We buy equipment for a group of public broadcasters whose aerial crews film fast action with remotely piloted craft.
We invite designs for a bare airframe kit for an 11-inch camera quadcopter. Crews fit their own motors, propellers, electronics and packs.

1. Supply 300 kits a year.
2. Take four 279.4 mm propellers, with at least 45 mm between neighbouring discs and 10 mm between any disc and the body beside it.
3. Carry 50 N upward thrust from each motor. Motors of several makes bolt on a 19 mm circle (M3) or a 30 mm circle (M4).
4. Carry a cinema camera of up to 2 kg on a 1/4-20 screw. At full thrust it presses down with 75 N. Its tilt must be settable anywhere from 15 to 45 degrees with a hand key, and must hold.
5. Accept a flight stack on 30.5 x 30.5 mm (M3), 20 mm high; a video unit on 25.5 x 25.5 mm (M1.6) or 20 x 20 mm (M2); and a 20 mm wide pilot camera with M2 side screws. All need cover from grass, and cooling air in flight.
6. Run from one or two lithium packs, up to 33.6 V, with XT90 leads. Two packs together give 80 A sustained, weigh up to 1.5 kg and measure up to 80 mm across. The crew's own 20 mm strap holds them, and they are changed without tools.
7. Give the camera 15 V, 40 W in total, through XT30 outlets. A short there must not stop the flight controller.
8. Hold two antenna sockets (1/4-36 thread) at least 300 mm apart.
9. Withstand a forward push of 100 N on the tail and an inward push of 50 N along each rear arm from its end.
10. Without propellers, fit a case space of 450 x 450 mm, 110 mm high with the camera mount at its lowest. Weigh no more than 1,300 g.
11. Let a crew replace any broken arm member with hex keys.
12. Work outdoors, in dust and on wet grass.

# The design

## What the thrust and the camera ask

The propellers set the plan. Discs of 279.4 mm with 45 mm between them need motors at least 324.4 mm apart. I take a square of 334 mm, which leaves 54.6 mm. Each motor then sits 236 mm from the centre.

There are two main load cases:

- **Arm:** 50 N up at the motor, 161 mm beyond the middle of the arm's root fixing, gives 8 N m.
- **Camera mount:** 75 N down with the camera at the front of its slot, 101.6 mm ahead of the hinge, gives 7.5 N m at 10 degrees.

## Main choices

| Choice | Option | At the brief's limits | Result |
|---|---|---|---|
| Arm | One flat bar, 30 x 7 mm | Second moment 857 mm4; 30 mm wide in the rotor's wash | Loses |
| Arm | Two upright trusses, 7 mm thick, 20 mm deep at the root | Chords give 5,360 mm4; 14 mm wide in the wash | Taken |
| Tilt hold | Friction at the hinge | Two M3 screws at 1 kN, friction 0.15, radius 3 mm: 0.9 N m against 7.5 | Loses |
| Tilt hold | Struts with feet clamped in a track | 300 N of grip against 113 N | Taken |
| Pack inlet | One XT90 | 45 A sustained against 80 | Loses |
| Pack inlet | Two XT90 in parallel | 90 A | Taken |

## Arms: two trusses and a channel

The trusses of an arm lean towards each other by 8 degrees each and meet a milled channel under the motor. They taper from 20 mm deep to 9.7 mm at the tip, as the bending moment does.

The chords are 2.5 x 7 mm and 17.5 mm apart between centres. Just outside the root block the chord force is 25 N x 155 mm / 17.5 mm = 221 N, or 13 MPa. Phenolic laminate takes several times that.

Carbon laminate would be much stiffer. Phenolic doesn't conduct, though, and unfused pack joints lie between the plates. The price is bend: 50 x 155³ / (3 x 7,000 x 5,360) = 1.7 mm at full thrust, before the taper adds to it.

Each truss root is screwed across into an aluminium block, which is screwed to both centre plates. The plates are 20 mm apart, so they take a truss's 4 N m as a push and pull of about 200 N.

## Camera mount: a track that doesn't jam

The platform is 9 mm thick and hinges at its rear between two side plates. Struts of 79 mm run from its front to a cross rod, which is clamped by a screw at each end that runs in a track in the side plate. The slot's ends stop the tilt at 10 and 50 degrees.

The grip is worst just above 10 degrees. There the struts carry 147 N in all, of which 113 N acts along the track. Two M3 screws at 1 kN and a friction of 0.15 hold 300 N. At 50 degrees only 59 N acts along the track.

The track runs level, then up a 30 degree ramp, then upright. With a square corner, the struts would lean only 8 degrees off square to the level leg when they reached it, and a friction of 0.14 would jam them. The ramp keeps that angle at 37 degrees or more, so slack feet slide up to a friction of about 0.75.

The cross rod has flats that sit in keyways in the struts. The rod can't turn, so one key tightens either clamp.

The camera screw's head is 3 mm thick and lies flush in the platform's underside, so it passes over the rod that ties the struts.

## Pieces and processes

At 300 kits a year, moulds for the grille, vanes and louvres are hard to justify. The structure and covers are cut, turned or printed without moulds.

| Pieces | Material | Process | What it asks of the shape |
|---|---|---|---|
| 8 trusses, 2 centre plates | Phenolic laminate, 7 and 4 mm | Routed | Flat parts; rounded inner corners |
| 8 root blocks, 4 motor mounts, 2 side plates, platform, under plate, 2 struts, 2 battery rails | Aluminium 7075-T6 | Milled, anodised | Few set-ups; cutter radii in pockets |
| 2 standoffs | Aluminium 7075-T6 | Turned, anodised | Plain rod, tapped ends |
| Tie rod, foot rod, camera screw | Stainless steel 303 | Turned | Round; flats or socket cut afterwards |
| Shell, nose, video bracket, 2 tip guards, tail bumper, stack screen | PA12 | Printed from nylon powder | Play of 0.3 mm at most fits; openings to clear powder |
| 4 wire tubes | ABS | Sawn from extrusion | Constant section |
| Battery pad | EPDM | Cut from sheet | Flat outline |
| Adapter board | FR4 | Etched and assembled | Stands on 5 mm spacers |

## Power and wires

Both XT90 plugs pass through the rear of the bottom plate. Their 10 AWG leads meet on the adapter board's pads, where the crew also solders the speed controller.

The board feeds the flight controller through its own 1.6 A fuse. A separate 4 A fuse and a current-limited converter give 15 V, 3 A to two XT30 sockets on the shell's back.

Four tubes carry the motor wires along the inner faces of the side trusses. None of the kit's leads crosses the strap's lane on the bay floor.

## Putting it together and opening it

1. Build each arm aside and screw it under the top plate. Add the standoffs and slide on the tail bumper.
2. Fit the video bracket and the camera mount, with its clamps slack.
3. Seal the adapter board's underside and let it cure. Fit the plugs, rails, stack screws, stack screen and board to the bottom plate, and knot the caps' cords through it. Solder the pack leads and the speed controller's, seal the joints and the board's top, and close the bay.
4. Fit the nose. Slide in the shell with its tail raised, swing it down, and plug in its two leads from the bay's open sides.
5. Stick on the pad and the warning label, push the caps into the plugs, then set and clamp the tilt.

Holes in the bottom plate let a driver reach the camera mount's screws later. The pad has to be peeled back from the front four. The other four lie inside the stack screen: a board over 50 mm wide covers them, and motor wires run under the rear two, so for these the bottom plate may have to come off.

## Check against the brief

- **Volume, 300 a year:** met by cutting, turning and printing, which need no moulds.
- **Propeller gaps:** met; 54.6 mm between discs and about 13 mm beside the nose. In plan the top plate's lobes come within 2 mm of a disc and the bottom plate's rear corners reach about 13 mm inside one, but both plates lie below it. The deck is 12.5 mm above the motor seats, so a propeller 25 mm above its seat clears them by at least 12.5 mm.
- **Motor thrust and patterns:** met for strength, with 13 MPa in the chords and 4,000 N mm / 7.2 mm = 560 N, or 27 MPa, under each root screw; both bolt circles are in the seat. Arm vibration is to be tested, as phenolic is the softer laminate.
- **Camera load and tilt:** met by calculation, 10 to 50 degrees with 300 N of grip against 113 N. Holding under vibration is to be tested.
- **Stack, video unit, pilot camera:** met on hole patterns, the pilot camera's width and the stack's height, as a window in the top plate leaves room above the stack. The stack stands on 4 mm nuts in a 20 mm bay, so its top 4 mm must fit that 45 x 45 mm window. The bay's sides are open to grass, so a printed screen with 2.4 mm gaps, like those of the nose's grille, stands round the stack. Below the top plate it takes boards of up to 61 x 58 mm, and notches let the strap and the wires through. The price is that it comes out only with the bottom plate off. Its slots leave about 1,700 mm2 for air; how much cooling the screen costs the stack has to be measured. Cooling is to be tested. The nose shields the pilot camera at its sides and from below. Cover from above is missed: the window over the stack and the nose above the pilot camera are open, and a raised platform bares the video unit behind the grille. All three need a mesh cover, which isn't in the model yet.
- **Packs:** met if both packs are alike and equally charged; 90 A by the plugs' rating, and 89 mm between the strap slots. Strap, plugs and caps are worked by hand. With one pack connected, the other plug's shrouded pins are live, and unequal packs would drive a heavy current into each other. Each plug therefore has a rubber cap for when it is idle, and a label between the plugs reads "One pack type only. Measure both: volts must be equal." The cap hangs on a 30 mm cord, and measures 27 mm corner to corner, so it reaches at most 30 + 27 = 57 mm, against 60 mm round the plate's edge to a propeller 25 mm above its seat. That height is assumed and the gap only 3 mm, so the cord must be shortened, or a least propeller height agreed with the buyer, before release.
- **Camera supply:** 15 V x 3 A = 45 W in total; the board's converter and fuses are specified but not modelled, and output and short-circuit behaviour are to be tested.
- **Antennas:** met; the holes in the rear tip guards are about 350 mm apart.
- **Knocks:** met by calculation. The bumper's rear wall sees 27 MPa at 100 N and the guard's end wall 18 MPa at 50 N; PA12 takes about 45. Impact is to be tested.
- **Case and mass:** met; 401 x 401 mm, 93 mm high at 10 degrees, 1,160 g with 5 g allowed for sealant.
- **Arm repair:** met with hex keys, but not equally quick. A side truss comes out sideways. A front one needs the nose off; a rear one needs the shell off, and then the tail bumper drawn out rearwards with its two standoffs. A side truss's wire tube must first be peeled off it.
- **Outdoor use:** to be tested. Aluminium is anodised and the tie and foot rods are stainless, but the bay's sides are open to water. A wet short at the unfused pack joints or on the adapter board could start a fire, so the crew covers both with neutral-cure silicone from the kit, clear of the board's plugs: the board's underside before it is fitted, 6 mm clear of its screw holes, and the rest once soldered. The sealant is to be spray-tested.

## Open points

The model that follows doesn't include:

- **The adapter board's fuses, converter and flight controller plug:** they must be laid out on the board before release.
- **Mesh covers over the stack, video unit and pilot camera:** they must be designed, and cooling tested with them on, before release.
- **Cap cords and sealant:** both go with every kit. The sealant holds up release until it has passed its spray test, for safety.

design.py (build123d, millimetres) builds the pieces and their assembly, and ends with product, the parts list, where each made piece names the folder of its shop programs. Its other words: bodies: what moves as one, the first standing still; joins: how the copies of a body hold; joints: a tree, each at 0 in the pose drawn; holds_by: the pair that keeps a setting, or hand, or load; stops: copies that meet at the end of a range; followers: pushed along until they touch; cables: drawn only; order: each copy with the way it comes from, and how far; show: about six seconds of the product at work; hosted: borne by the machine named in part_of; part_of: the larger machine; carries: the load of its use; yearly: how many are made in a year; spec: the ratings, loads, sizes and flows of such a product; turn: leaves its place by turning; tools: tool points with their payload. Part 1 of 2:

FILE: design.py
"""StarTruss 11 cinelifter frame kit: four truss arms, two centre plates, a tilting camera mount and a ducted shell.

The nose points to -y. Motors, propellers, pack and flight electronics are the buyer's.
"""
from functools import cache
from math import acos, atan2, cos, degrees, hypot, radians, sin, sqrt, tan

from build123d import *


# Levels
RAIL_H, PLATE_T, BAY_H = 5, 4, 20
BELLY = RAIL_H
FLOOR = BELLY + PLATE_T
CEILING = FLOOR + BAY_H
DECK = CEILING + PLATE_T

# Holes
M3_CLEAR, M3_SINK, M3_CAP, M2_CLEAR, M2_SINK = 3.2, 6.8, 5.8, 2.2, 4.6
PRESS_NUT_HOLE, INSERT_HOLE = 4.2, {2: 3, 3: 4}
DRIVER_HOLE = 4  # in the belly, under the camera mount's screws; the pad peels back from the front four
PLAY, PRINT_PLAY = 0.1, 0.3

# Arms. Lengths along a truss count from the foot of the square dropped on it from the craft's centre.
MOTOR_SQUARE = 334
MOTOR_R = MOTOR_SQUARE / sqrt(2)
ARMS = (-45, -135, 45, 135)  # front left, front right, rear left, rear right
TOE = 8  # each truss leans in on its arm's diagonal
TRUSS_T, TRUSS_INNER = 7, 54
TRUSS_OUTER = TRUSS_INNER + TRUSS_T
TRUSS_ROOT, TRUSS_KNEE, TRUSS_TIP, TIP_H, TIP_BEVEL = 52, 90, 252.5, 9.7, 6
CHORD, POST_W, BRACE_W, WINDOW_R = 2.5, 2.2, 2, 0.85  # window corners as the cutter leaves them
POSTS, LAST_WINDOW = (91, 110, 129, 146, 162.5, 177.5, 192, 205.5), 215
BLOCK_AT, BLOCK_L, BLOCK_T, BLOCK_PITCH, BLOCK_R = 72.5, 14, 6, 7.2, 1
BLOCK_HOLES = (-BLOCK_PITCH / 2, BLOCK_PITCH / 2)
BLOCK_BORE = 7.7
TIP_HOLES, TIP_HOLE_Z = (226.5, 244), 5.4
TUBE_FROM, TUBE_L, TUBE_W, TUBE_H, TUBE_WALL, TUBE_R, TUBE_LIFT = 100, 80, 7, 13.5, 0.8, 2.2, 0.3

# Motor mounts, along the arm's diagonal from the motor's axis
MOUNT_H, SEAT_T, LEG_T, MOUNT_IN, MOUNT_OUT, MOUNT_CHAMFER = 11.5, 3, 3.2, -17.5, 21, 0.8
MOUNT_NOTCH = ((MOUNT_OUT, 9), (16.5, 6))
SHAFT_RELIEF, MOTOR_PATTERNS = 10, ((19, M3_CLEAR), (30, 4.2))  # bolt circles of 28xx to 43xx outrunners, M3 and M4
GUARD_END, GUARD_WALL, GUARD_DROP, GUARD_H, GUARD_KNEE, TONGUE_LOW, TONGUE_T = 34, 3, 1.9, 11, 250, 1, 1.8
GUARD_INSET, GUARD_BOSS = LEG_T + 2 * PLAY, (8, 4)  # across and long, for a threaded insert
TONGUE_FROM, TONGUE_TAPER = -10.5, (15, 19)  # thin beside the motor screws' heads
SMA_AT, SMA_D = 257, 6.7  # RP-SMA bulkhead socket, 1/4-36, with room for its 8 mm hexagons
CUTTER_R = 1.7

# Centre plates: the left half of each outline as (x, y, corner radius)
PLATE_FRONT = -101
PLATE_SIDE = ((43.5, PLATE_FRONT, 6), (39.5, -72, 12), (72, -38.5, 12), (101.5, -44.5, 5), (102.5, -28, 20), (85.5, 0, 8),
              (102.5, 28, 20), (102, 42, 5))
PLATE_TAIL = ((30, 104, 20), (0, 99.5, 60))
TOP_OUTLINE = (*PLATE_SIDE, (72, 37, 12), (39.5, 72, 12), (43.5, 99.5, 5), *PLATE_TAIL)
BOTTOM_OUTLINE = (*PLATE_SIDE, (62.5, 35.5, 12), (62.5, 96, 2), (45, 96, 6), *PLATE_TAIL)
STACK_PITCH = 30.5  # the pattern of the buyer's 4-in-1 speed controller and flight controller, together 20 mm high
VENT_AT = 50
BAY_WINDOWS, BAY_WINDOW_R = ((0, 45, 45), (VENT_AT, 36, 36)), 3  # y, width, length; over the stack, and for the camera leads
SLOT_W = 3
BELLY_SLOTS = (*((x, y, length) for y in (-VENT_AT, VENT_AT) for x, length in ((-7.5, 12), (0, 20), (7.5, 12))),
               *((s * 46, 0, 22) for s in (1, -1)),  # for 20 mm straps
               *((s * x, e * y, 7) for s in (1, -1) for e in (1, -1) for x, y in ((38, 5), (23, 15))))
NOSE_POST, TAIL_POST, SHELL_LUG, SHELL_TAIL_Y = (12, -93), (15, 96), (69.5, -9), 78
SPARE_HOLE = (77, 0)
STANDOFF_D = 5
RAIL_X, RAIL_Y, RAIL_W, RAIL_L, RAIL_PITCH, RAIL_CHAMFER = 53.5, 3, 6, 82, 34, 0.7
RAIL_HOLES = (-RAIL_PITCH, 0, RAIL_PITCH)
PAD_OUTLINE, PAD_T, PAD_HOLE = ((38.5, -77, 1), (38.5, -70, 5), (46.5, -61.5, 5), (46.5, -27, 1)), 1.5, 25

# Amass XT90E-M pack plug and XT30E-F socket
XT90_AT, XT90_FLANGE, XT90_BODY, XT90_HOLES, XT90_PITCH, XT90_CUP = (54, 74.5), (16, 42, 3), (10.4, 21.6, 14), 32, 11, 6.5
XT30_AT, XT30_FLANGE, XT30_BODY, XT30_HOLES, XT30_PITCH, XT30_TAIL = (8, 57), (7, 27, 2), (5.2, 10.2, 6), 20, 5, 7
PLUG_PLAY = 0.2

# Adapter board, behind the stack and the strap: the pack's bus, and a JST VH side-entry header for each camera socket
BOARD_Y, BOARD_W, BOARD_L, BOARD_T, BOARD_R, SPACER_H, NUT_H = 52, 66, 42, 1.6, 3, 5, 2.4
BOARD_Z = FLOOR + SPACER_H
BOARD_HOLES = [(s * 29, y) for s in (1, -1) for y in (-17, 5)]
BUS_PADS, BUS_PAD, BUS_WIRE_D, LEAD_D = (11.75, 18.25), (22, 4.5), 5.3, 2  # plus and minus; 10 AWG and 18 AWG
LEAD_LANE, LEAD_PITCH = 61, 3  # where the camera leads run out under the top plate
HEADERS = [(s * 23.5, -6, s * 90) for s in (1, -1)]
VH_PITCH, VH_HOLE, VH_POST, VH_W, VH_H, VH_AXIS, VH_FACE, VH_PLUG_L = 3.96, 1.7, 1.14, 7.86, 8.5, 4.3, -7.2, 13
VH_POSTS = (-VH_PITCH / 2, VH_PITCH / 2)  # plus, minus

# Stack screen, round boards of up to 61 x 58 mm; its lugs slip over the adapter board's front spacers
SCREEN_X, SCREEN_Y, SCREEN_H, SCREEN_WALL, SCREEN_R, SCREEN_RIM, SCREEN_SLOTS = 32, 30.5, BAY_H - PRINT_PLAY, 1.5, 3, 2.2, 15
SCREEN_LUG = (11, 6 + PRINT_PLAY, 4.6)  # diameter, bore, height
STRAP_WAY, WIRE_WAY, WIRE_AT = (22, 4), (13, 5.8), 20  # width, height; the wires are laid in from above

# Plug caps, whose cords are knotted through holes between the pack and the plugs, and the pack warning
CAP_RIM, CAP_DEPTH, CORD_HOLE, CORD_HOLE_D = (12, 24, 1.5), 11, (42.8, 74.5), 2.5
LABEL, LABEL_Y = (39, 12, 0.8), 86

# Camera mount; heights count from the deck
TILT, TILT_RANGE = 18.5, (10, 50)
HINGE_Y, HINGE_H, EAR_R = 17.7, 36.5, 4.5
EAR_ROOT_R = CUTTER_R  # ahead of the ear, where the under plate's corner passes at the lowest tilt
MOUNT_HALF, CHEEK_T = 29.4, 4.8
CHEEK_IN = MOUNT_HALF - CHEEK_T
CHEEK_FRONT = ((-75, 0), (-86, 39), (-91.2, 41.3))
CHEEK_REAR, CHEEK_SCREWS, CHEEK_BORE = 25, (-71, -7, 21), 9
CHEEK_WINDOW = ((12, 12), (12, 27), (-44, 36), (-44, 12))  # saves weight
TRACK_H, TRACK_Y, TRACK_W = 4.5, -65, 3.4
# A ramp joins the track's level leg to its upright one. The struts lean 37 degrees or more off square to the track
# all the way, so that the slack feet slide even at a friction of 0.7
RAMP_Y, RAMP_ANGLE, RAMP_R, BEND_R = -47.5, 30, 50, 10
PIVOT_U, PIVOT_D, SHOULDER_L, SHOULDER_THREAD = 104.3, 4, 10, 6
STRUT_L, STRUT_W, STRUT_T, TIE_AT = 79, 8, 4.5, 13.5
ROD_L = 2 * (CHEEK_IN - PLAY - STRUT_T)  # between the struts
FOOT_ROD_D, TIE_ROD_D = 6.35, 3.5
ROD_FLATS, FLAT_L, KEY_DEPTH = 5, 1.8, 1.5  # the foot rod is keyed into the struts, so that one key tightens a clamp screw
FOOT_ROD_L, FOOT_ROD_BORE = ROD_L + 2 * KEY_DEPTH, 10
ROD_BORE, ROD_CHAMFER = {2: 6, 3: 8.5}, {2: 0.15, 3: 0.3}  # by thread
THRUST_T = 0.8  # a nylon washer at each ear; the side plates are pushed home on them, which leaves the hinge no end float

# Video bracket behind the grille, with the skids that carry the foot rod while it is loose
VIDEO_H, VIDEO_PATTERNS = 24, ((25.5, 1.8), (20, M2_CLEAR))  # DJI O4 air unit, M1.6 and M2
VIDEO_FACE, VIDEO_T, VIDEO_W, VIDEO_TOP, VIDEO_WINDOW = -78.5, 2.5, 39, 43, (14, 30)
SKID_W, SKID_END, BRACKET_POST = 4, -22.5, (15.5, -73)

# Platform; u runs forward from the hinge
DECK_T, DECK_REAR, DECK_FRONT, DECK_EAR, DECK_CHAMFER, DECK_LIP = 9, -4.5, 111, 10, 0.8, 0.6
UNDER_T, UNDER_FROM, UNDER_TO, UNDER_PLAY = 3, 4, 96, 0.2
STRUT_SLOT, CAMERA_SLOT, CAMERA_SLOT_W, HEAD_WAY = (82, 109.3), (48, 105), 6.8, 16  # for a 1/4-20 camera screw
GRID_D, GRID_PITCH, GRID_AT, GRID_ROWS = 5.8, 9.4, (29, 67), ((12.7, 3), (21, 2))
GRID = [(s * x, -(u + (k - (n - 1) / 2) * GRID_PITCH)) for s in (1, -1) for u in GRID_AT for x, n in GRID_ROWS for k in range(n)]
DECK_SCREWS = [(s * x, -u) for s in (1, -1) for x, u in ((19.3, 7.7), (19.3, 46), (11.5, 89))]
DECK_SCREW_DEPTH = 4
STOW_W, STOW_U, STOW_BOSS, STOW_BORE, STOW_MOUTH = 13, 15, 33, 15, (6.5, 4)
QUARTER_D, QUARTER_PITCH, CAMERA_SCREW_L, TIP_CHAMFER = 6.35, 1.27, 11, 0.8  # 1/4-20 UNC, 5 mm into the camera
SHANK_L, NECK_D, NECK_L = 3.5, 4.7, 2
HEAD_D, HEAD_L, HEAD_CHAMFER = 12, UNDER_T, 0.3  # flush in the head way, so that it passes over the tie rod
SOCKET_AF, SOCKET_DEPTH, SOCKET_PILOT = 4, 3, (4.1, 3.5)  # for a 4 mm key

# Shell; corners as (x, y, height)
ROOF_H, ROOF_SLOPE, SHELL_WALL, RIM, LINTEL, RIDGE_R = 31.8, 0.22, 1.8, 3.2, 4.6, 3
SHELL_IN, DUCT_IN, DUCT_END, DUCT_SWEEP = MOUNT_HALF + PRINT_PLAY, 31.7, 3, (-9, 30)  # the inner wall sweeps out to the first vane: y, radius
BROW, SHOULDER, TAIL_TOP = ((x, y, ROOF_H - ROOF_SLOPE * y) for x, y in ((50, -39), (50, 16.5), (10.5, 94.5)))
ELBOW, HIP, TAIL_FOOT, SHELL_FRONT = (65, -13.5, 8.5), (65, 23), (21.5, 99.5, 2), (32, -88)
HINGE_NOTCH = (32.2, 11)  # under the hinge screws' heads, so that the shell swings up past them
HATCH = ((SHELL_IN, HINGE_NOTCH[1]), HINGE_NOTCH, (HINGE_NOTCH[0], 22), (SHELL_IN, 22), (SHELL_IN, 26), (20, 26), (14, 36))
VANES, VANE_T, VANE_EDGE, VANE_END = (41, 52), 1.6, ((-3, 0), (-28, 40)), 20
KEY_WAY = 6.6
SHELL_PINS = ((-88, 44.5, 7.5, 34), (-74, 15, 5.6, 33.5), (-53, 15, 5.6, 33.5))  # y, height, boss, face
PIN_END, SCALLOP = 33, (-68.5, 41.7, 7)  # y, height, diameter
WEDGE_BACK, WEDGE = -71.5, ((15, -76, 0.8), (46, -83, 1.8))  # between the front pins: height, leading edge, thickness
LUG_D, LUG_T, WELL_D, WELL_FLOOR = 8, 2.5, 6.4, 2.5
LOUVRES, LOUVRE_FROM, LOUVRE_PITCH, LOUVRE_SIZE, FLANK_HOLE = 7, 47, 5.4, (3.2, 10), (27.5, 8.5)
TAIL_FINS, TAIL_FIN_PITCH, TAIL_FIN_FROM, SEAM_W, SEAM_DEPTH, DIMPLE_D = 5, 5.5, 88.5, 0.6, 0.4, 1.2
FLANK_DIMPLES = ((47.5, 24.5, 25.5), (40.5, 40.5, 21.5), (51, 41, 15), (44.5, 54.5, 12))
SKIRT_FRONT = ((55, 40.5, 0), (55, 40.5, 12))
SKIRT_PANELS = (((*SKIRT_FRONT, (23.5, 96, 0)), 0.6), ((*SKIRT_FRONT, (45, 58, 8.2), (41.5, 64, 0)), RIM - SHELL_WALL))  # corners, depth
VENT_X, VENT_Y, VENT_W, VENT_H = 22.5, (34, 56), 6, 3.5

# Nose; its side view as (y, height), and three points of its cheek
NOSE_BACK = PLATE_FRONT - PRINT_PLAY
NOSE_FACE = ((-93.5, 51), (-129.5, 27.5), (-140.5, 15), (-140, 10.5), (-127, -9.5), (NOSE_BACK, -28))
NOSE_BLENDS = (0, 20, 6, 6, 0, 0)  # radii at those corners
NOSE_CHEEK = ((23, -102, 0), (13, -139, 0), (28, -102, 50))
NOSE_WALL, NOSE_BEVEL, CAMERA_BAY = 3, 1.3, 20 + PRINT_PLAY  # for a 20 mm pilot camera
INTAKE, PANEL_DEPTH, PANEL_BEVEL = ((22, 46.5), (22.4, 44), (12.5, 24.4)), 1.5, 30  # half width, height; degrees
SHELF, SHELF_R, GRILLE, GRILLE_BARS, GRILLE_PITCH, GRILLE_T = (-114.5, 21, 24.4), 2.5, (-101, -94, 40), 11, 3.7, 1.3
CAMERA_PIVOT, CAMERA_LOCK, CAMERA_SEAT, CAMERA_STEPS = (-129.6, 3.7), (-118.4, 15), 14.1, (0, 14, 28)
NOSE_POCKETS = (((-112.5, 16.5), (-129, 22.5), (-130, 13.5), (-116.5, 11.3)), ((-120, 9), (-132.5, 9.5), (-132.5, 2.5), (-127.5, -0.5)))
NOSE_SEAM, NOSE_DIMPLES = ((-96, 41.5), (-118, 27), (-105, 3.5)), ((-95, 37.5), (-114.5, 26.5), (-103, 6), (-82, 6))
CHIN_LIP, CHIN_FIN, POST_D = -3, ((9, -124.5, -10.5), (13, -108, -27), (13.5, -105, -25)), 8
LIP_FLUTES = ((0, -5.7), (1.2, -5.5), (2.8, -2), (3.4, -2), (4.2, -4), (7, -4), (8, -2), (8, 1), (0, 1))  # in the camera bay's floor: x, height
CHIN_DUCT = ((6, 3, 0.05), (33, 8, 1.5))  # along the chin, half width, depth

# Tail bumper
BUMPER_OUTLINE, BUMPER_H, BUMPER_WALL = ((16.5, TAIL_POST[1]), (16.5, 131), (0, 139)), 13.5, 3.5
BUMPER_WEB = 100  # ties the two posts


def both(points):
    """A left half of an outline, closed by its mirror image."""
    return [*points, *((-p[0], *p[1:]) for p in reversed(points) if p[0])]


def pair(x, *rest):
    return [(x, *rest), (-x, *rest)]


def square(pitch, y=0):
    return [(i * pitch / 2, y + j * pitch / 2) for i in (1, -1) for j in (1, -1)]


def outline(corners):
    """A face from corners (x, y) or (x, y, radius)."""
    area = sum(a[0] * b[1] - a[1] * b[0] for a, b in zip(corners, [*corners[1:], corners[0]]))
    with BuildSketch(mode=Mode.PRIVATE) as face:
        Polygon(*[c[:2] for c in (corners if area > 0 else corners[::-1])], align=None)
        for x, y, *radius in corners:
            if radius and radius[0]:
                fillet(face.vertices().sort_by_distance((x, y, 0))[0], radius[0])
    return face.sketch


def stroke(points, width):
    """A band with round ends along a chain of points."""
    with BuildSketch(mode=Mode.PRIVATE) as band:
        for a, b in zip(points, points[1:]):
            with Locations(((a[0] + b[0]) / 2, (a[1] + b[1]) / 2)):
                SlotCenterToCenter(hypot(b[0] - a[0], b[1] - a[1]), width, rotation=degrees(atan2(b[1] - a[1], b[0] - a[0])))
    return band.sketch


def facet(a, b, c):
    """The plane through three corners that faces away from the body's middle; its x runs from a to b."""
    a, b, c = Vector(a), Vector(b), Vector(c)
    normal = (b - a).cross(c - a)
    return Plane(a, x_dir=b - a, z_dir=normal if normal.dot(a - Vector(0, 0, -20)) > 0 else -normal)


def truss_frame(arm, side):
    """x along a truss, y to its left. side: 1 for the arm's left truss, -1 for its right."""
    return Rot(0, 0, arm - side * TOE)


TRUSSES = [(arm, side) for arm in ARMS for side in (1, -1)]
BLOCK_SCREWS = [tuple((truss_frame(arm, side) * Pos(BLOCK_AT + d, side * (TRUSS_INNER - BLOCK_T / 2))).position)[:2]
                for arm, side in TRUSSES for d in BLOCK_HOLES]
RAIL_SCREWS = [p for d in RAIL_HOLES for p in pair(RAIL_X, RAIL_Y + d)]
XT90_SCREWS = [p for e in (1, -1) for p in pair(XT90_AT[0], XT90_AT[1] + e * XT90_HOLES / 2)]
CHEEK_HOLES = [p for y in CHEEK_SCREWS for p in pair(MOUNT_HALF - CHEEK_T / 2, y)]
SHELL_SCREWS = [*pair(*SHELL_LUG), (0, SHELL_TAIL_Y)]
BOARD_SCREWS = [(x, BOARD_Y + y) for x, y in BOARD_HOLES]


# ---------------------------------------------------------------- arms

def truss_height(t):
    return BAY_H - (BAY_H - TIP_H) * max(t - TRUSS_KNEE, 0) / (TRUSS_TIP - TRUSS_KNEE)


TRUSS_HOLES = [*((BLOCK_AT + d, BAY_H / 2) for d in BLOCK_HOLES), *((t, TIP_HOLE_Z) for t in TIP_HOLES)]


@cache
def make_truss():
    first, last = TRUSS_ROOT + CHORD, POSTS[-1] + POST_W / 2
    bays = [(first, BLOCK_AT - BLOCK_PITCH / 2), (BLOCK_AT + BLOCK_PITCH / 2, POSTS[0] - POST_W / 2),
            *((a + POST_W / 2, b - POST_W / 2) for a, b in zip(POSTS, POSTS[1:]))]
    with BuildSketch() as windows:
        add(outline([(first, CHORD), (last, CHORD), (LAST_WINDOW, truss_height(LAST_WINDOW) / 2), (last, truss_height(last) - CHORD),
                     (TRUSS_KNEE, BAY_H - CHORD), (first, BAY_H - CHORD)]))
        for t, width in ((BLOCK_AT, BLOCK_L - 1), *((t, POST_W) for t in POSTS)):
            with Locations((t, BAY_H / 2)):
                Rectangle(width, BAY_H, mode=Mode.SUBTRACT)
        for k, bay in enumerate(bays):
            foot, head = bay[::-1] if k % 2 else bay
            add(stroke([(foot, CHORD), (head, truss_height(head) - CHORD)], BRACE_W), mode=Mode.SUBTRACT)
        fillet(windows.vertices(), WINDOW_R)
    with BuildPart() as truss:
        with BuildSketch():
            add(outline([(TRUSS_ROOT, 0), (TRUSS_TIP - TIP_BEVEL, 0), (TRUSS_TIP, TIP_BEVEL), (TRUSS_TIP, TIP_H),
                         (TRUSS_KNEE, BAY_H), (TRUSS_ROOT, BAY_H)]))
            add(windows.sketch, mode=Mode.SUBTRACT)
            with Locations(*TRUSS_HOLES):
                Circle(M3_CLEAR / 2, mode=Mode.SUBTRACT)
        extrude(amount=TRUSS_T)
    return truss.part


@cache
def make_root_block():
    with BuildPart() as block:
        with BuildSketch():
            RectangleRounded(BLOCK_L, BLOCK_T, BLOCK_R)
        extrude(amount=BAY_H / 2, both=True)
        for end in (Plane.XY.offset(BAY_H / 2), Plane.YX.offset(BAY_H / 2).rotated((0, 0, 90))):
            with Locations(end), Locations(*[(d, 0) for d in BLOCK_HOLES]):
                Hole(3 / 2, BLOCK_BORE)
        with Locations(Plane.XZ), Locations(*[(d, 0) for d in BLOCK_HOLES]):
            Hole(3 / 2)
    return block.part


def mount_half_width(x, inset=0):
    """From the arm's diagonal to a truss's inner face, x outward of the motor's axis."""
    return (TRUSS_INNER - inset - (MOTOR_R + x) * sin(radians(TOE))) / cos(radians(TOE))


def leg_plane(side):
    """A leg's outer face, with the truss's own lengths along x and its heights along y; z points to the arm's right."""
    return Plane(Pos(-MOTOR_R, 0) * truss_frame(0, side) * Pos(0, side * TRUSS_INNER) * Rot(90, 0, 0))


def bolt_circle(d):
    return [(d / 2 * cos(radians(a)), d / 2 * sin(radians(a))) for a in range(45, 360, 90)]


LEG_BEVEL = [(TRUSS_TIP - TIP_BEVEL - 2, -2), (TRUSS_TIP + 1, -2), (TRUSS_TIP + 1, TIP_BEVEL + 1)]
MOUNT_HOLES = {SHAFT_RELIEF: [(0, 0)], **{d: bolt_circle(circle) for circle, d in MOTOR_PATTERNS}}


def leg_edge(x, inset=0, radius=0):
    return x, mount_half_width(x, inset), radius


def across(half):
    """One side of an outline, closed by its mirror image about the arm's diagonal."""
    return [*half, *((x, -y, *r) for x, y, *r in reversed(half))]


@cache
def make_motor_mount():
    """A channel between the tips of two trusses."""
    with BuildPart() as mount:
        with BuildSketch():
            add(outline(across([(*MOUNT_NOTCH[1], CUTTER_R), MOUNT_NOTCH[0], leg_edge(MOUNT_OUT), leg_edge(MOUNT_IN)])))
            for d, places in MOUNT_HOLES.items():
                with Locations(*places):
                    Circle(d / 2, mode=Mode.SUBTRACT)
        extrude(amount=MOUNT_H)
        rim = mount.edges().group_by(Axis.Z)[-1].sort_by(Axis.Y)
        chamfer([rim.first, rim.last], MOUNT_CHAMFER)
        with BuildSketch():
            add(outline(across([leg_edge(MOUNT_IN - 1, LEG_T), leg_edge(MOUNT_OUT + 1, LEG_T)])))
        extrude(amount=MOUNT_H - SEAT_T, mode=Mode.SUBTRACT)
        for side in (1, -1):
            with BuildSketch(leg_plane(side)):
                add(outline(LEG_BEVEL))
                with Locations(*TRUSS_HOLES[2:]):
                    Circle(3 / 2)
            extrude(amount=LEG_T + 0.3, both=True, mode=Mode.SUBTRACT)
    return mount.part


@cache
def make_tip_guard():
    """A loop behind each rear motor that takes an antenna socket. Its tongues lie inside the mount's legs and bear on its seat;
    the inner tip screws run on into threaded inserts in them, and the outer ones pin them in short slots."""
    top, high = GUARD_H - GUARD_DROP, MOUNT_H - SEAT_T - PLAY
    tongue, wall = GUARD_INSET + TONGUE_T, GUARD_INSET + GUARD_WALL
    with BuildPart() as guard:
        with BuildSketch(Plane.XY.offset(-GUARD_DROP)):
            add(outline(across([leg_edge(TONGUE_FROM, GUARD_INSET), leg_edge(GUARD_END, GUARD_INSET, 1)])))
            add(outline(across([leg_edge(TONGUE_FROM - 1, tongue), leg_edge(TONGUE_TAPER[0], tongue), leg_edge(TONGUE_TAPER[1], wall),
                                leg_edge(GUARD_END - GUARD_WALL, wall, 1)])), mode=Mode.SUBTRACT)
        extrude(amount=GUARD_H)
        for side in (1, -1):
            with BuildSketch(leg_plane(side).offset(side * GUARD_INSET)), Locations(TRUSS_HOLES[2]):
                Circle(GUARD_BOSS[0] / 2)
            extrude(amount=side * GUARD_BOSS[1])
        for side in (1, -1):
            with BuildSketch(leg_plane(side)):
                add(outline([(0, -3), (GUARD_KNEE + TONGUE_LOW + 3, -3), (GUARD_KNEE, TONGUE_LOW), (0, TONGUE_LOW)]))
                add(outline([(0, high), (TRUSS_TIP + 1.5, high), (TRUSS_TIP + 1.5, top + 1), (0, top + 1)]))
            extrude(amount=GUARD_INSET + GUARD_BOSS[1] + 1, both=True, mode=Mode.SUBTRACT)
            with BuildSketch(leg_plane(side)):
                for at, d in ((TRUSS_HOLES[2], INSERT_HOLE[3]), ((SMA_AT, top - GUARD_H / 2), SMA_D)):
                    with Locations(at):
                        Circle(d / 2)
                with Locations(TRUSS_HOLES[3]):
                    SlotCenterToCenter(2 * PRINT_PLAY, M3_CLEAR)
            extrude(amount=GUARD_INSET + GUARD_BOSS[1] + 0.2, both=True, mode=Mode.SUBTRACT)
    return guard.part


@cache
def make_wire_tube():
    with BuildPart() as tube:
        with BuildSketch(Plane.YZ):
            RectangleRounded(TUBE_W, TUBE_H, TUBE_R)
            RectangleRounded(TUBE_W - 2 * TUBE_WALL, TUBE_H - 2 * TUBE_WALL, TUBE_R - TUBE_WALL, mode=Mode.SUBTRACT)
        extrude(amount=TUBE_L)
    return tube.part


# ---------------------------------------------------------------- body

TOP_SUNK = [*BLOCK_SCREWS, *pair(*TAIL_POST)]
TOP_HOLES = {M3_CLEAR: [*CHEEK_HOLES, *pair(*BRACKET_POST), *pair(*SPARE_HOLE)], PRESS_NUT_HOLE: SHELL_SCREWS}
BOTTOM_SUNK = [*BLOCK_SCREWS, *square(STACK_PITCH), *BOARD_SCREWS]
BOTTOM_HOLES = {M3_CLEAR: [*RAIL_SCREWS, *pair(*NOSE_POST), *pair(*TAIL_POST)], PRESS_NUT_HOLE: XT90_SCREWS,
                DRIVER_HOLE: [*CHEEK_HOLES, *pair(*BRACKET_POST)], CORD_HOLE_D: pair(*CORD_HOLE)}


@cache
def make_top_plate():
    with BuildPart() as plate:
        with BuildSketch():
            add(outline(both(TOP_OUTLINE)))
            for y, width, length in BAY_WINDOWS:
                with Locations((0, y)):
                    RectangleRounded(width, length, BAY_WINDOW_R, mode=Mode.SUBTRACT)
            for d, places in TOP_HOLES.items():
                with Locations(*places):
                    Circle(d / 2, mode=Mode.SUBTRACT)
        extrude(amount=PLATE_T)
        with Locations(*[(x, y, PLATE_T) for x, y in TOP_SUNK]):
            CounterSinkHole(M3_CLEAR / 2, M3_SINK / 2, counter_sink_angle=90)
    return plate.part


@cache
def make_bottom_plate():
    with BuildPart() as plate:
        with BuildSketch():
            add(outline(both(BOTTOM_OUTLINE)))
            for x, y, length in BELLY_SLOTS:
                with Locations((x, y)):
                    SlotOverall(length, SLOT_W, rotation=90, mode=Mode.SUBTRACT)
            with Locations(*pair(*XT90_AT)):
                RectangleRounded(XT90_BODY[0] + 2 * PLUG_PLAY, XT90_BODY[1] + 2 * PLUG_PLAY, CUTTER_R, mode=Mode.SUBTRACT)
            for d, places in BOTTOM_HOLES.items():
                with Locations(*places):
                    Circle(d / 2, mode=Mode.SUBTRACT)
        extrude(amount=PLATE_T)
        with Locations(*[Location((x, y, 0), (180, 0, 0)) for x, y in BOTTOM_SUNK], *[Pos(x, y, PLATE_T) for x, y in RAIL_SCREWS]):
            CounterSinkHole(M3_CLEAR / 2, M3_SINK / 2, counter_sink_angle=90)
    return plate.part


@cache
def make_battery_rail():
    with BuildPart() as rail:
        Box(RAIL_L, RAIL_W, RAIL_H, align=(Align.CENTER, Align.CENTER, Align.MIN))
        chamfer(rail.edges().group_by(Axis.Z)[-1], RAIL_CHAMFER)
        with Locations(*[(d, 0) for d in RAIL_HOLES]):
            Hole(3 / 2)
    return rail.part


@cache
def make_battery_pad():
    with BuildPart() as pad:
        with BuildSketch():
            add(outline(both(PAD_OUTLINE)))
            with Locations((0, -VENT_AT)):
                Circle(PAD_HOLE / 2, mode=Mode.SUBTRACT)
        extrude(amount=PAD_T)
    return pad.part


def tapped_rod(d, length, thread, bore):
    with BuildPart() as rod:
        Cylinder(d / 2, length, align=(Align.CENTER, Align.CENTER, Align.MIN))
        chamfer(rod.edges().filter_by(GeomType.CIRCLE), ROD_CHAMFER[thread])
        with Locations((0, 0, 0), (0, 0, length)):
            Cylinder(thread / 2, 2 * bore, mode=Mode.SUBTRACT)
    return rod.part


@cache
def make_standoff():
    return tapped_rod(STANDOFF_D, BAY_H, 3, ROD_BORE[3])


@cache
def make_tail_bumper():
    """Slides on the two standoffs, captive between the centre plates."""
    with BuildPart() as bumper:
        with BuildSketch():
            add(outline(both([(*BUMPER_OUTLINE[0], 0), *((*p, 4) for p in BUMPER_OUTLINE[1:])])))
            _, (x, knee), (_, apex) = BUMPER_OUTLINE
            add(outline(both([(x - BUMPER_WALL, BUMPER_WEB, 3), (x - BUMPER_WALL, knee - 2.2, 2), (0, apex - 3.9, 2)])), mode=Mode.SUBTRACT)
        extrude(amount=-BUMPER_H)
        with BuildSketch():
            with Locations(*pair(*TAIL_POST)):
                Circle(POST_D / 2)
        extrude(amount=PRINT_PLAY - BAY_H)
        with Locations(*pair(*TAIL_POST)):
            Hole((STANDOFF_D + PRINT_PLAY) / 2)
    return bumper.part


@cache
def make_adapter_board():
    with BuildPart() as board:
        with BuildSketch():
            RectangleRounded(BOARD_W, BOARD_L, BOARD_R)
            with Locations(*BOARD_HOLES):
                Circle(M3_CLEAR / 2, mode=Mode.SUBTRACT)
            with Locations(*[Pos(x, y) * Rot(0, 0, turn) * Pos(d, 0) for x, y, turn in HEADERS for d in VH_POSTS]):
                Circle(VH_HOLE / 2, mode=Mode.SUBTRACT)
        extrude(amount=BOARD_T)
    return board.part


@cache
def make_stack_screen():
    """Keeps grass off the stack; captive between the centre plates, with its lugs round the adapter board's front spacers."""
    lug, bore, lug_h = SCREEN_LUG
    power = [(0, SCREEN_H, *WIRE_WAY)]  # in the rear wall only
    sides = [(0, 0, *STRAP_WAY), (WIRE_AT, SCREEN_H, *WIRE_WAY), (-WIRE_AT, SCREEN_H, *WIRE_WAY)]
    with BuildPart() as screen:
        with BuildSketch():
            RectangleRounded(2 * SCREEN_X, 2 * SCREEN_Y, SCREEN_R)
            RectangleRounded(2 * (SCREEN_X - SCREEN_WALL), 2 * (SCREEN_Y - SCREEN_WALL), SCREEN_R - SCREEN_WALL, mode=Mode.SUBTRACT)
        extrude(amount=SCREEN_H)
        for plane, ways, through in ((Plane.XZ, power, False), (Plane.YZ, sides, True)):
            with BuildSketch(plane):
                with Locations((0, SCREEN_H / 2)), GridLocations(GRILLE_PITCH, 1, SCREEN_SLOTS, 1):
                    Rectangle(GRILLE_PITCH - GRILLE_T, SCREEN_H - 2 * SCREEN_RIM)
                for at, h, width, height in ways:
                    with Locations((at, h)):
                        Rectangle(width + 2 * SCREEN_RIM, 2 * (height + SCREEN_RIM), mode=Mode.SUBTRACT)
            extrude(amount=SCREEN_X + 1, both=True, mode=Mode.SUBTRACT)
            with BuildSketch(plane):
                for at, h, width, height in ways:
                    with Locations((at, h)):
                        Rectangle(width, 2 * height)
            extrude(amount=-SCREEN_X - 1, both=through, mode=Mode.SUBTRACT)
        with BuildSketch():
            with Locations(*BOARD_SCREWS[::2]):
                Circle(lug / 2)
        extrude(amount=lug_h)
        with Locations(*BOARD_SCREWS[::2]):
            Hole(bore / 2)
    return screen.part


# ---------------------------------------------------------------- camera mount

def pivot_at(tilt):
    return HINGE_Y - PIVOT_U * cos(radians(tilt)), HINGE_H + PIVOT_U * sin(radians(tilt))


def foot_at(tilt):
    """A foot's place on the track's level leg (to 17 degrees), on the sweep into the ramp (to 30) or on the upright leg (from 37)."""
    y, h = pivot_at(tilt)
    if tilt < 17:
        return y + sqrt(STRUT_L ** 2 - (h - TRACK_H) ** 2), TRACK_H
    if tilt > 37:
        return TRACK_Y, h - sqrt(STRUT_L ** 2 - (y - TRACK_Y) ** 2)
    to_centre = Vector(RAMP_Y + RAMP_R * tan(radians(RAMP_ANGLE / 2)) - y, TRACK_H + RAMP_R - h)
    swing = acos((STRUT_L ** 2 + to_centre.length ** 2 - RAMP_R ** 2) / (2 * STRUT_L * to_centre.length))
    return tuple(Vector(y, h) + to_centre.normalized().rotate(Axis.Z, -degrees(swing)) * STRUT_L)[:2]


def ramp(aside):
    """The ramp's two corners on a line that runs so far under and ahead of the track's middle."""
    low, front, knee = TRACK_H - aside, TRACK_Y - aside, RAMP_Y - aside * tan(radians(RAMP_ANGLE / 2))
    return [(knee, low, RAMP_R + aside), (front, low + (knee - front) * tan(radians(RAMP_ANGLE)), BEND_R + aside)]


def track(width):
    """The L that the clamp screws run in; its ends are the stops of the tilt."""
    r, rear, top = width / 2, *map(foot_at, TILT_RANGE)
    with BuildSketch(mode=Mode.PRIVATE) as way:
        add(outline([(rear[0], TRACK_H - r), *ramp(r), (TRACK_Y - r, top[1]), (TRACK_Y + r, top[1]), *ramp(-r)[::-1], (rear[0], TRACK_H + r)]))
        with Locations(rear, top):
            Circle(r)
    return way.sketch


@cache
def make_side_plate():
    """Drawn in side view: x is the craft's y, and y the height over the deck."""
    low = radians(TILT_RANGE[0])
    under = lambda y: HINGE_H + (HINGE_Y - y) * tan(low) - (DECK_T / 2 + 0.5) / cos(low)
    nose, ear = CHEEK_FRONT[-1][0], HINGE_Y - EAR_R
    with BuildPart() as plate:
        with BuildSketch():
            add(outline([(*CHEEK_FRONT[0], 0), (CHEEK_REAR, 0), (CHEEK_REAR, 22, 6), (HINGE_Y + EAR_R, 28, 6),
                         (HINGE_Y + EAR_R, HINGE_H + EAR_R, EAR_R - 0.1), (ear, HINGE_H + EAR_R, EAR_R - 0.1), (ear, under(ear), EAR_ROOT_R),
                         (nose, under(nose), 2), (*CHEEK_FRONT[2], 2), (*CHEEK_FRONT[1], 3)]))
            add(track(TRACK_W), mode=Mode.SUBTRACT)
            add(outline([(*p, 4) for p in CHEEK_WINDOW]), mode=Mode.SUBTRACT)
            for y, h, d in ((HINGE_Y, HINGE_H, PIVOT_D), *((*pin[:2], 3) for pin in SHELL_PINS)):
                with Locations((y, h)):
                    Circle(d / 2, mode=Mode.SUBTRACT)
        extrude(amount=CHEEK_T)
        with Locations(Plane.XZ), Locations(*[(y, CHEEK_T / 2) for y in CHEEK_SCREWS]):
            Hole(3 / 2, CHEEK_BORE)
    return plate.part


@cache
def make_video_bracket():
    rod = FOOT_ROD_D / 2
    with BuildPart() as bracket:
        with BuildSketch(Plane.YZ.offset(VIDEO_W / 2)):
            add(outline([(VIDEO_FACE, 0), (SKID_END, 0), (SKID_END, TRACK_H - rod), *ramp(rod), (TRACK_Y - rod, VIDEO_TOP, 2), (VIDEO_FACE, VIDEO_TOP)]))
        extrude(amount=-SKID_W)
        with BuildSketch():
            with Locations(BRACKET_POST):
                Circle(POST_D / 2 - PLAY)
        extrude(amount=POST_D + 1)
        with Locations(BRACKET_POST):
            Hole(INSERT_HOLE[3] / 2, POST_D - 0.5)
        mirror(about=Plane.YZ)
        with BuildSketch(Plane.XZ.offset(-VIDEO_FACE)):
            Rectangle(VIDEO_W, VIDEO_TOP, align=(Align.CENTER, Align.MIN))
            with Locations((0, VIDEO_H)):
                RectangleRounded(*VIDEO_WINDOW, 3, mode=Mode.SUBTRACT)
            for pitch, d in VIDEO_PATTERNS:
                with Locations(*square(pitch, VIDEO_H)):
                    Circle(d / 2, mode=Mode.SUBTRACT)
        extrude(amount=-VIDEO_T)
    return bracket.part


def recess(play):
    """The under plate's seat in the platform, less play all round."""
    r, wide, boss = CUTTER_R + 0.8, CHEEK_IN + 0.7 - play, STOW_W / 2 + 2 + play
    return [(boss, -STOW_BOSS - play, r), (boss, -UNDER_FROM - play, r), (wide, -UNDER_FROM - play, r),
            (wide, -STRUT_SLOT[0] + 2 + play, r), (ROD_L / 2 - 3 - play, -STRUT_SLOT[0] + 2 + play, r), (ROD_L / 2 - 3 - play, -UNDER_TO + play, r)]


SHOULDER_SEAT = MOUNT_HALF + PLAY - SHOULDER_L
SHOULDER_BORE = SHOULDER_THREAD + 2


@cache
def make_platform():
    """The origin lies on the hinge's axis."""
    top, slot_x, tail = DECK_T / 2, (ROD_L + STRUT_T) / 2, CHEEK_IN - THRUST_T
    with BuildPart() as deck:
        with BuildSketch():
            add(outline(both([(MOUNT_HALF, -DECK_FRONT), (MOUNT_HALF, -DECK_EAR)])))
        extrude(amount=top, both=True)
        chamfer(deck.edges().filter_by(Axis.Y).group_by(Axis.Z)[-1] + deck.edges().filter_by(Axis.Z).group_by(Axis.Y)[0], DECK_CHAMFER)
        with BuildSketch():
            add(outline(both([(CHEEK_IN + 2.5, -DECK_EAR - 1), (CHEEK_IN + 2.5, -DECK_EAR), (tail, -DECK_EAR, CUTTER_R), (tail, -DECK_REAR)])))
        extrude(amount=top, both=True)
        chamfer(deck.edges().filter_by(Axis.X).group_by(Axis.Z)[-1].sort_by(Axis.Y).last, DECK_CHAMFER)
        with BuildSketch(Plane.XY.offset(-top)):
            add(outline(both([*recess(0), (HEAD_WAY / 2, -UNDER_TO, 2), (HEAD_WAY / 2, -DECK_FRONT - 1)])))
        extrude(amount=UNDER_T, mode=Mode.SUBTRACT)
        with Locations((0, -DECK_FRONT, -top)):
            Box(2 * MOUNT_HALF, 2 * DECK_LIP, 2 * UNDER_T, mode=Mode.SUBTRACT)
        with BuildSketch():
            with Locations((0, -sum(CAMERA_SLOT) / 2)):
                SlotOverall(CAMERA_SLOT[1] - CAMERA_SLOT[0], CAMERA_SLOT_W, rotation=90)
            with Locations(*pair(slot_x, -sum(STRUT_SLOT) / 2)):
                RectangleRounded(STRUT_T + 4 * PLAY, STRUT_SLOT[1] - STRUT_SLOT[0], CUTTER_R)
            RectangleRounded(STOW_W, 2 * STOW_U, CUTTER_R)
            with Locations(*GRID):
                Circle(GRID_D / 2)
        extrude(amount=top, both=True, mode=Mode.SUBTRACT)
        with Locations(*[(x, y, top) for x, y in DECK_SCREWS]):
            CounterBoreHole(M3_CLEAR / 2, M3_CAP / 2, DECK_SCREW_DEPTH)
        for side in (1, -1):
            with Locations(*[Location((side * MOUNT_HALF, -u, 0), (0, side * 90, 0)) for u in (0, PIVOT_U)]):
                CounterBoreHole(3 / 2, (PIVOT_D + PLAY) / 2, MOUNT_HALF - SHOULDER_SEAT, MOUNT_HALF - SHOULDER_SEAT + SHOULDER_BORE)
        for d, depth in (STOW_MOUTH, (QUARTER_D, STOW_BORE)):
            with BuildSketch(Plane.XZ.offset(STOW_U)):
                Circle(d / 2)
            extrude(amount=depth, mode=Mode.SUBTRACT)
    return deck.part


@cache
def make_under_plate():
    with BuildPart() as plate:
        with BuildSketch():
            add(outline(both([*recess(UNDER_PLAY), (HEAD_WAY / 2, -UNDER_TO + UNDER_PLAY, 1), (HEAD_WAY / 2, -CAMERA_SLOT[0] + 5, 6)])))
            with Locations(*GRID):
                Circle(GRID_D / 2, mode=Mode.SUBTRACT)
            with Locations(*DECK_SCREWS):
                Circle(3 / 2, mode=Mode.SUBTRACT)
        extrude(amount=UNDER_T)
    return plate.part


def keyway():
    """For the foot rod's flats; it is open at the strut's end."""
    return stroke([(STRUT_L - 2, 0), (STRUT_L + STRUT_W, 0)], ROD_FLATS + PLAY)


@cache
def make_strut():
    with BuildPart() as strut:
        with BuildSketch():
            add(stroke([(0, 0), (STRUT_L, 0)], STRUT_W))
            for x, d in ((0, PIVOT_D), (STRUT_L, M3_CLEAR)):
                with Locations((x, 0)):
                    Circle(d / 2, mode=Mode.SUBTRACT)
        extrude(amount=STRUT_T)
        extrude(keyway(), amount=KEY_DEPTH, mode=Mode.SUBTRACT)
        with Locations((TIE_AT, 0, STRUT_T)):
            CounterSinkHole(M2_CLEAR / 2, M2_SINK / 2, counter_sink_angle=90)
    return strut.part


@cache
def make_foot_rod():
    with BuildPart() as rod:
        add(tapped_rod(FOOT_ROD_D, FOOT_ROD_L, 3, FOOT_ROD_BORE))
        with Locations((0, 0, 0), (0, 0, FOOT_ROD_L)), GridLocations(1, ROD_FLATS + FOOT_ROD_D, 1, 2):
            Box(FOOT_ROD_D, FOOT_ROD_D, 2 * FLAT_L, mode=Mode.SUBTRACT)
    return rod.part


@cache
def make_tie_rod():
    return tapped_rod(TIE_ROD_D, ROD_L, 2, ROD_BORE[2])


@cache
def make_camera_screw():
    """The origin lies under the head. Stowed in the platform's tail until a camera goes on."""
    up, down = ((Align.CENTER, Align.CENTER, end) for end in (Align.MIN, Align.MAX))
    with BuildPart() as screw:
        Cylinder(HEAD_D / 2, HEAD_L, align=up)
        chamfer(screw.edges().filter_by(GeomType.CIRCLE), HEAD_CHAMFER)
        Cylinder(QUARTER_D / 2, SHANK_L, align=down)
        Cylinder(NECK_D / 2, SHANK_L + NECK_L, align=down)
        with Locations((0, 0, -SHANK_L - NECK_L)):
            Cylinder(QUARTER_D / 2, CAMERA_SCREW_L - SHANK_L - NECK_L, align=down)
        chamfer(screw.edges().sort_by(Axis.Z).first, TIP_CHAMFER)
        with Locations((0, 0, HEAD_L)):
            Hole(SOCKET_PILOT[0] / 2, SOCKET_PILOT[1])
        with BuildSketch(Plane.XY.offset(HEAD_L)):
            RegularPolygon(SOCKET_AF / 2, 6, major_radius=False)
        extrude(amount=-SOCKET_DEPTH, mode=Mode.SUBTRACT)
    return screw.part


# ---------------------------------------------------------------- covers; they stand on the deck

ROOF = facet(BROW, SHOULDER, TAIL_TOP)
SCOOP = facet(BROW, SHOULDER, ELBOW)
FLANK = facet(SHOULDER, TAIL_TOP, TAIL_FOOT)
SKIRT = facet((*HIP, 0), (*TAIL_FOOT[:2], 0), TAIL_FOOT)
STERN = facet(TAIL_TOP, (0, *TAIL_TOP[1:]), TAIL_FOOT)
WALL = Plane.YZ.offset(ELBOW[0])
SOCKET_SEAT = Location((XT30_AT[0], XT30_AT[1], ROOF_H - ROOF_SLOPE * XT30_AT[1]), (-degrees(atan2(ROOF_SLOPE, 1)), 0, 0)) * Pos(0, 0, -XT30_FLANGE[2])


def lying_on(plane, edges):
    return [e for e in edges if abs(plane.to_local_coords(e.center()).Z) < 0.01]


def hull(plan, height, facets, ridges=()):
    """A plan raised from the deck and cut back by (plane, inset) facets; ridges are pairs of facets that are blended."""
    with BuildPart(mode=Mode.PRIVATE) as solid:
        extrude(outline(plan), amount=height, dir=(0, 0, 1))
        for plane, inset in facets:
            split(bisect_by=plane.offset(-inset), keep=Keep.BOTTOM)
        if ridges:
            fillet([edge for a, b in ridges for edge in lying_on(b, lying_on(a, solid.edges()))], RIDGE_R)
    return solid.part


def on(plane, points):
    return [tuple(plane.to_local_coords(Vector(p)))[:2] for p in points]

@cache
def make_shell():
    front, high = SHELL_FRONT[1], 2 * ROOF_H
    plan = [(0, front), SHELL_FRONT, BROW[:2], ELBOW[:2], HIP, TAIL_FOOT[:2], (0, TAIL_FOOT[1])]
    skin = hull(plan, high, [(p, 0) for p in (ROOF, SCOOP, FLANK, STERN)], [(ROOF, SCOOP), (ROOF, FLANK), (SCOOP, FLANK)])
    core = hull(plan, high, [(p, SHELL_WALL / 2) for p in (ROOF, SCOOP, FLANK, STERN, SKIRT, WALL)])
    box = lambda x, y0, y1: [(x, y0), (ELBOW[0], y0), (ELBOW[0], y1), (x, y1)]
    with BuildPart() as shell:
        add(skin)
        # the duct, the room behind it and the hatch for the camera mount
        add(hull([*box(DUCT_IN, front - 1, DUCT_END)[:3], (VANES[0], DUCT_END), (DUCT_IN, *DUCT_SWEEP)], high,
                 [(ROOF, LINTEL), (SCOOP, RIM), (WALL, RIM)]), mode=Mode.SUBTRACT)
        add(hull(box(0, DUCT_END, TAIL_FOOT[1]), high, [(p, SHELL_WALL) for p in (ROOF, SCOOP, FLANK, STERN, WALL)] + [(SKIRT, RIM)]), mode=Mode.SUBTRACT)
        extrude(outline([(0, front - 1), (SHELL_IN, front - 1), *HATCH, (0, HATCH[-1][1])]), amount=high, dir=(0, 0, 1), mode=Mode.SUBTRACT)
        # guide vanes
        for x in VANES:
            with BuildSketch(Plane.YZ.offset(x), mode=Mode.PRIVATE) as vane:
                add(outline([*VANE_EDGE, (VANE_END, VANE_EDGE[1][1]), (VANE_END, 0)]))
                if x == VANES[0]:
                    add(stroke([(-4, 13), (-10, 23)], 5), mode=Mode.SUBTRACT)
            add(extrude(vane.sketch, amount=VANE_T / 2, both=True, mode=Mode.PRIVATE) & core)
        # the side wall: clear of the nose, and open along the track for the clamp screw and its key
        with BuildSketch(Plane.YZ):
            add(outline([(CHEEK_FRONT[0][0], 0), (front - 1, 0), (front - 1, CHEEK_FRONT[1][1] + 1), (CHEEK_FRONT[1][0], CHEEK_FRONT[1][1])]))
            end = foot_at(TILT_RANGE[0])[0] + KEY_WAY / 2
            add(outline([(front, 0), (end, 0), (end, TRACK_H + KEY_WAY / 2, 1), (RAMP_Y, TRACK_H + KEY_WAY / 2), (TRACK_Y, 18), (TRACK_Y, 12), (front, 12)]))
            add(track(KEY_WAY))
        extrude(amount=DUCT_IN + 1.6, mode=Mode.SUBTRACT)
        with BuildSketch(Plane.YZ.offset(DUCT_IN + 1.6)), Locations(SCALLOP[:2]):
            Circle(SCALLOP[2] / 2)
        extrude(amount=VANES[0] - DUCT_IN, mode=Mode.SUBTRACT)
        for h, y, thick in WEDGE:
            with BuildSketch(Plane.XY.offset(h)):
                add(outline([(DUCT_IN - 0.1, y), (DUCT_IN + thick, WEDGE_BACK), (DUCT_IN - 0.1, WEDGE_BACK)]))
        loft(ruled=True)
        for y, h, boss, face in SHELL_PINS:
            with BuildSketch(Plane.YZ.offset(SHELL_IN)), Locations((y, h)):
                Circle(boss / 2)
            extrude(amount=face - SHELL_IN)
            with Locations(Location((face, y, h), (0, 90, 0))):
                Hole(M3_CLEAR / 2 + PLAY, face - MOUNT_HALF)
        # the lug beside the duct, and the screw well in the tail
        extrude(stroke([(ELBOW[0] + 1, SHELL_LUG[1]), SHELL_LUG], LUG_D), amount=LUG_T, dir=(0, 0, 1))
        add(Solid.make_cylinder(WELL_D / 2 + SHELL_WALL, ROOF_H, Plane((0, SHELL_TAIL_Y, 0))) & core)
        add(Solid.make_cylinder(WELL_D / 2, ROOF_H, Plane((0, SHELL_TAIL_Y, WELL_FLOOR))), mode=Mode.SUBTRACT)
        for x, y in (SHELL_LUG, (0, SHELL_TAIL_Y)):
            with Locations((x, y, 0)):
                Hole(M3_CLEAR / 2 + PLAY, LUG_T + WELL_FLOOR)
        # outlets: a triangle behind the duct, a recessed skirt, louvres in the flank, fins in the stern, a vent on the back
        with BuildSketch(SKIRT):
            add(outline(on(SKIRT, [(63, 26.5, 0), (56.2, 38.4, 0), (56.2, 38.4, 11.5)])))
        extrude(amount=RIM + 1, both=True, mode=Mode.SUBTRACT)
        for corners, depth in SKIRT_PANELS:
            with BuildSketch(SKIRT):
                add(outline(on(SKIRT, corners)))
            extrude(amount=depth, both=True, mode=Mode.SUBTRACT)
        down = 1 if FLANK.y_dir.Z < 0 else -1
        with BuildSketch(FLANK):
            with Locations(*[(LOUVRE_FROM + k * LOUVRE_PITCH, down * 8) for k in range(LOUVRES)]):
                Rectangle(*LOUVRE_SIZE)
            with Locations((FLANK_HOLE[0], down * FLANK_HOLE[1])):
                Circle(SMA_D / 2)
        extrude(amount=SHELL_WALL + 0.2, both=True, mode=Mode.SUBTRACT)
        with BuildSketch(Plane.XZ.offset(-TAIL_TOP[1] + 3)):
            add(outline([(0, 1.5), (TAIL_FOOT[0] - 3.5, 1.5), (TAIL_TOP[0] - 0.5, TAIL_TOP[2] - 1.3), (0, TAIL_TOP[2] - 1.3)]))
            with GridLocations(TAIL_FIN_PITCH, 1, TAIL_FINS, 1):
                Rectangle(VANE_T, ROOF_H, mode=Mode.SUBTRACT)
        extrude(amount=-10, mode=Mode.SUBTRACT)
        with BuildSketch(Plane.XZ.offset(-TAIL_FIN_FROM)), Locations(*[((k + 0.5) * TAIL_FIN_PITCH, 1.5) for k in range(TAIL_FINS // 2)]):
            Rectangle(TAIL_FIN_PITCH - VANE_T, ROOF_H, align=(Align.CENTER, Align.MIN))
        extrude(amount=TAIL_FIN_FROM - TAIL_FOOT[1], mode=Mode.SUBTRACT)
        with BuildSketch(Plane.XY.offset(1.5), mode=Mode.PRIVATE) as fins:
            with Locations((0, TAIL_FIN_FROM)), GridLocations(TAIL_FIN_PITCH, 1, TAIL_FINS, 1):
                Rectangle(VANE_T, TAIL_FOOT[1] - TAIL_FIN_FROM, align=(Align.CENTER, Align.MIN))
        add(extrude(fins.sketch, amount=ROOF_H, mode=Mode.PRIVATE) & core)
        roof = lambda y: ROOF_H - ROOF_SLOPE * y
        for width, lift, start, mode in ((VENT_W, VENT_H, VENT_Y[0], Mode.ADD), (VENT_W - 2.4, VENT_H - 1.2, VENT_Y[0] + 12, Mode.SUBTRACT)):
            sunk = 1 if mode == Mode.ADD else SHELL_WALL + 1
            with BuildSketch(Plane.YZ.offset(VENT_X)):
                add(outline([(start, roof(start) - sunk), (VENT_Y[1], roof(VENT_Y[1]) - sunk), (VENT_Y[1], roof(VENT_Y[1]) + lift), (start, roof(start))]))
            extrude(amount=width / 2, both=True, mode=mode)
        # the camera socket's seat
        with BuildSketch(Plane(SOCKET_SEAT)):
            RectangleRounded(XT30_FLANGE[0] + 3, XT30_FLANGE[1] + 3, 2)
        extrude(amount=-5)
        with BuildSketch(Plane(SOCKET_SEAT)):
            RectangleRounded(XT30_FLANGE[0] + 3, XT30_FLANGE[1] + 3, 2)
        extrude(amount=1)
        with BuildSketch(Plane(SOCKET_SEAT)):
            RectangleRounded(XT30_FLANGE[0] + 2 * PLUG_PLAY, XT30_FLANGE[1] + 2 * PLUG_PLAY, 1)
        extrude(amount=XT30_FLANGE[2] + 1, mode=Mode.SUBTRACT)
        with BuildSketch(Plane(SOCKET_SEAT)):
            RectangleRounded(XT30_BODY[0] + 2 * PLUG_PLAY, XT30_BODY[1] + 2 * PLUG_PLAY, 1)
            with Locations((0, XT30_HOLES / 2), (0, -XT30_HOLES / 2)):
                Circle(INSERT_HOLE[2] / 2)
        extrude(amount=-6, mode=Mode.SUBTRACT)
        # panel seams and dimples
        with BuildSketch(SCOOP):
            add(stroke(on(SCOOP, [(50.7, -35, 38.3), (64.2, -11.5, 9.5), (64.2, 21.5, 2.3), (56, 36.5, 13.3)]), SEAM_W))
            with Locations(*on(SCOOP, [(52.5, -29, 33.7), (52.5, -2, 27.8), (62.8, -10, 11.6), (62.8, 4, 8.6), (62.8, 20, 5), (56.5, 32, 13.4)])):
                Circle(DIMPLE_D / 2)
        extrude(amount=SEAM_DEPTH, both=True, mode=Mode.SUBTRACT)
        with BuildSketch(ROOF):
            for seam in (((31.5, -26), (47.5, -11)), ((31.5, 14), (46, 14), (17, 75))):
                add(stroke(on(ROOF, [(x, y, roof(y)) for x, y in seam]), SEAM_W))
        extrude(amount=SEAM_DEPTH, both=True, mode=Mode.SUBTRACT)
        with BuildSketch(FLANK):
            with Locations(*[(LOUVRE_FROM + k * LOUVRE_PITCH, down * 8) for k in (-0.9, LOUVRES - 0.2, LOUVRES + 0.3)]):
                Rectangle(SEAM_W, LOUVRE_SIZE[1])
            with Locations(*on(FLANK, FLANK_DIMPLES)):
                Circle(DIMPLE_D / 2)
        extrude(amount=SEAM_DEPTH, both=True, mode=Mode.SUBTRACT)
        mirror(about=Plane.YZ)
    return shell.part


CHEEK = facet(*NOSE_CHEEK)


def cheek_x(y, h):
    n, o = CHEEK.z_dir, CHEEK.origin
    return o.X - (n.Y * (y - o.Y) + n.Z * (h - o.Z)) / n.X
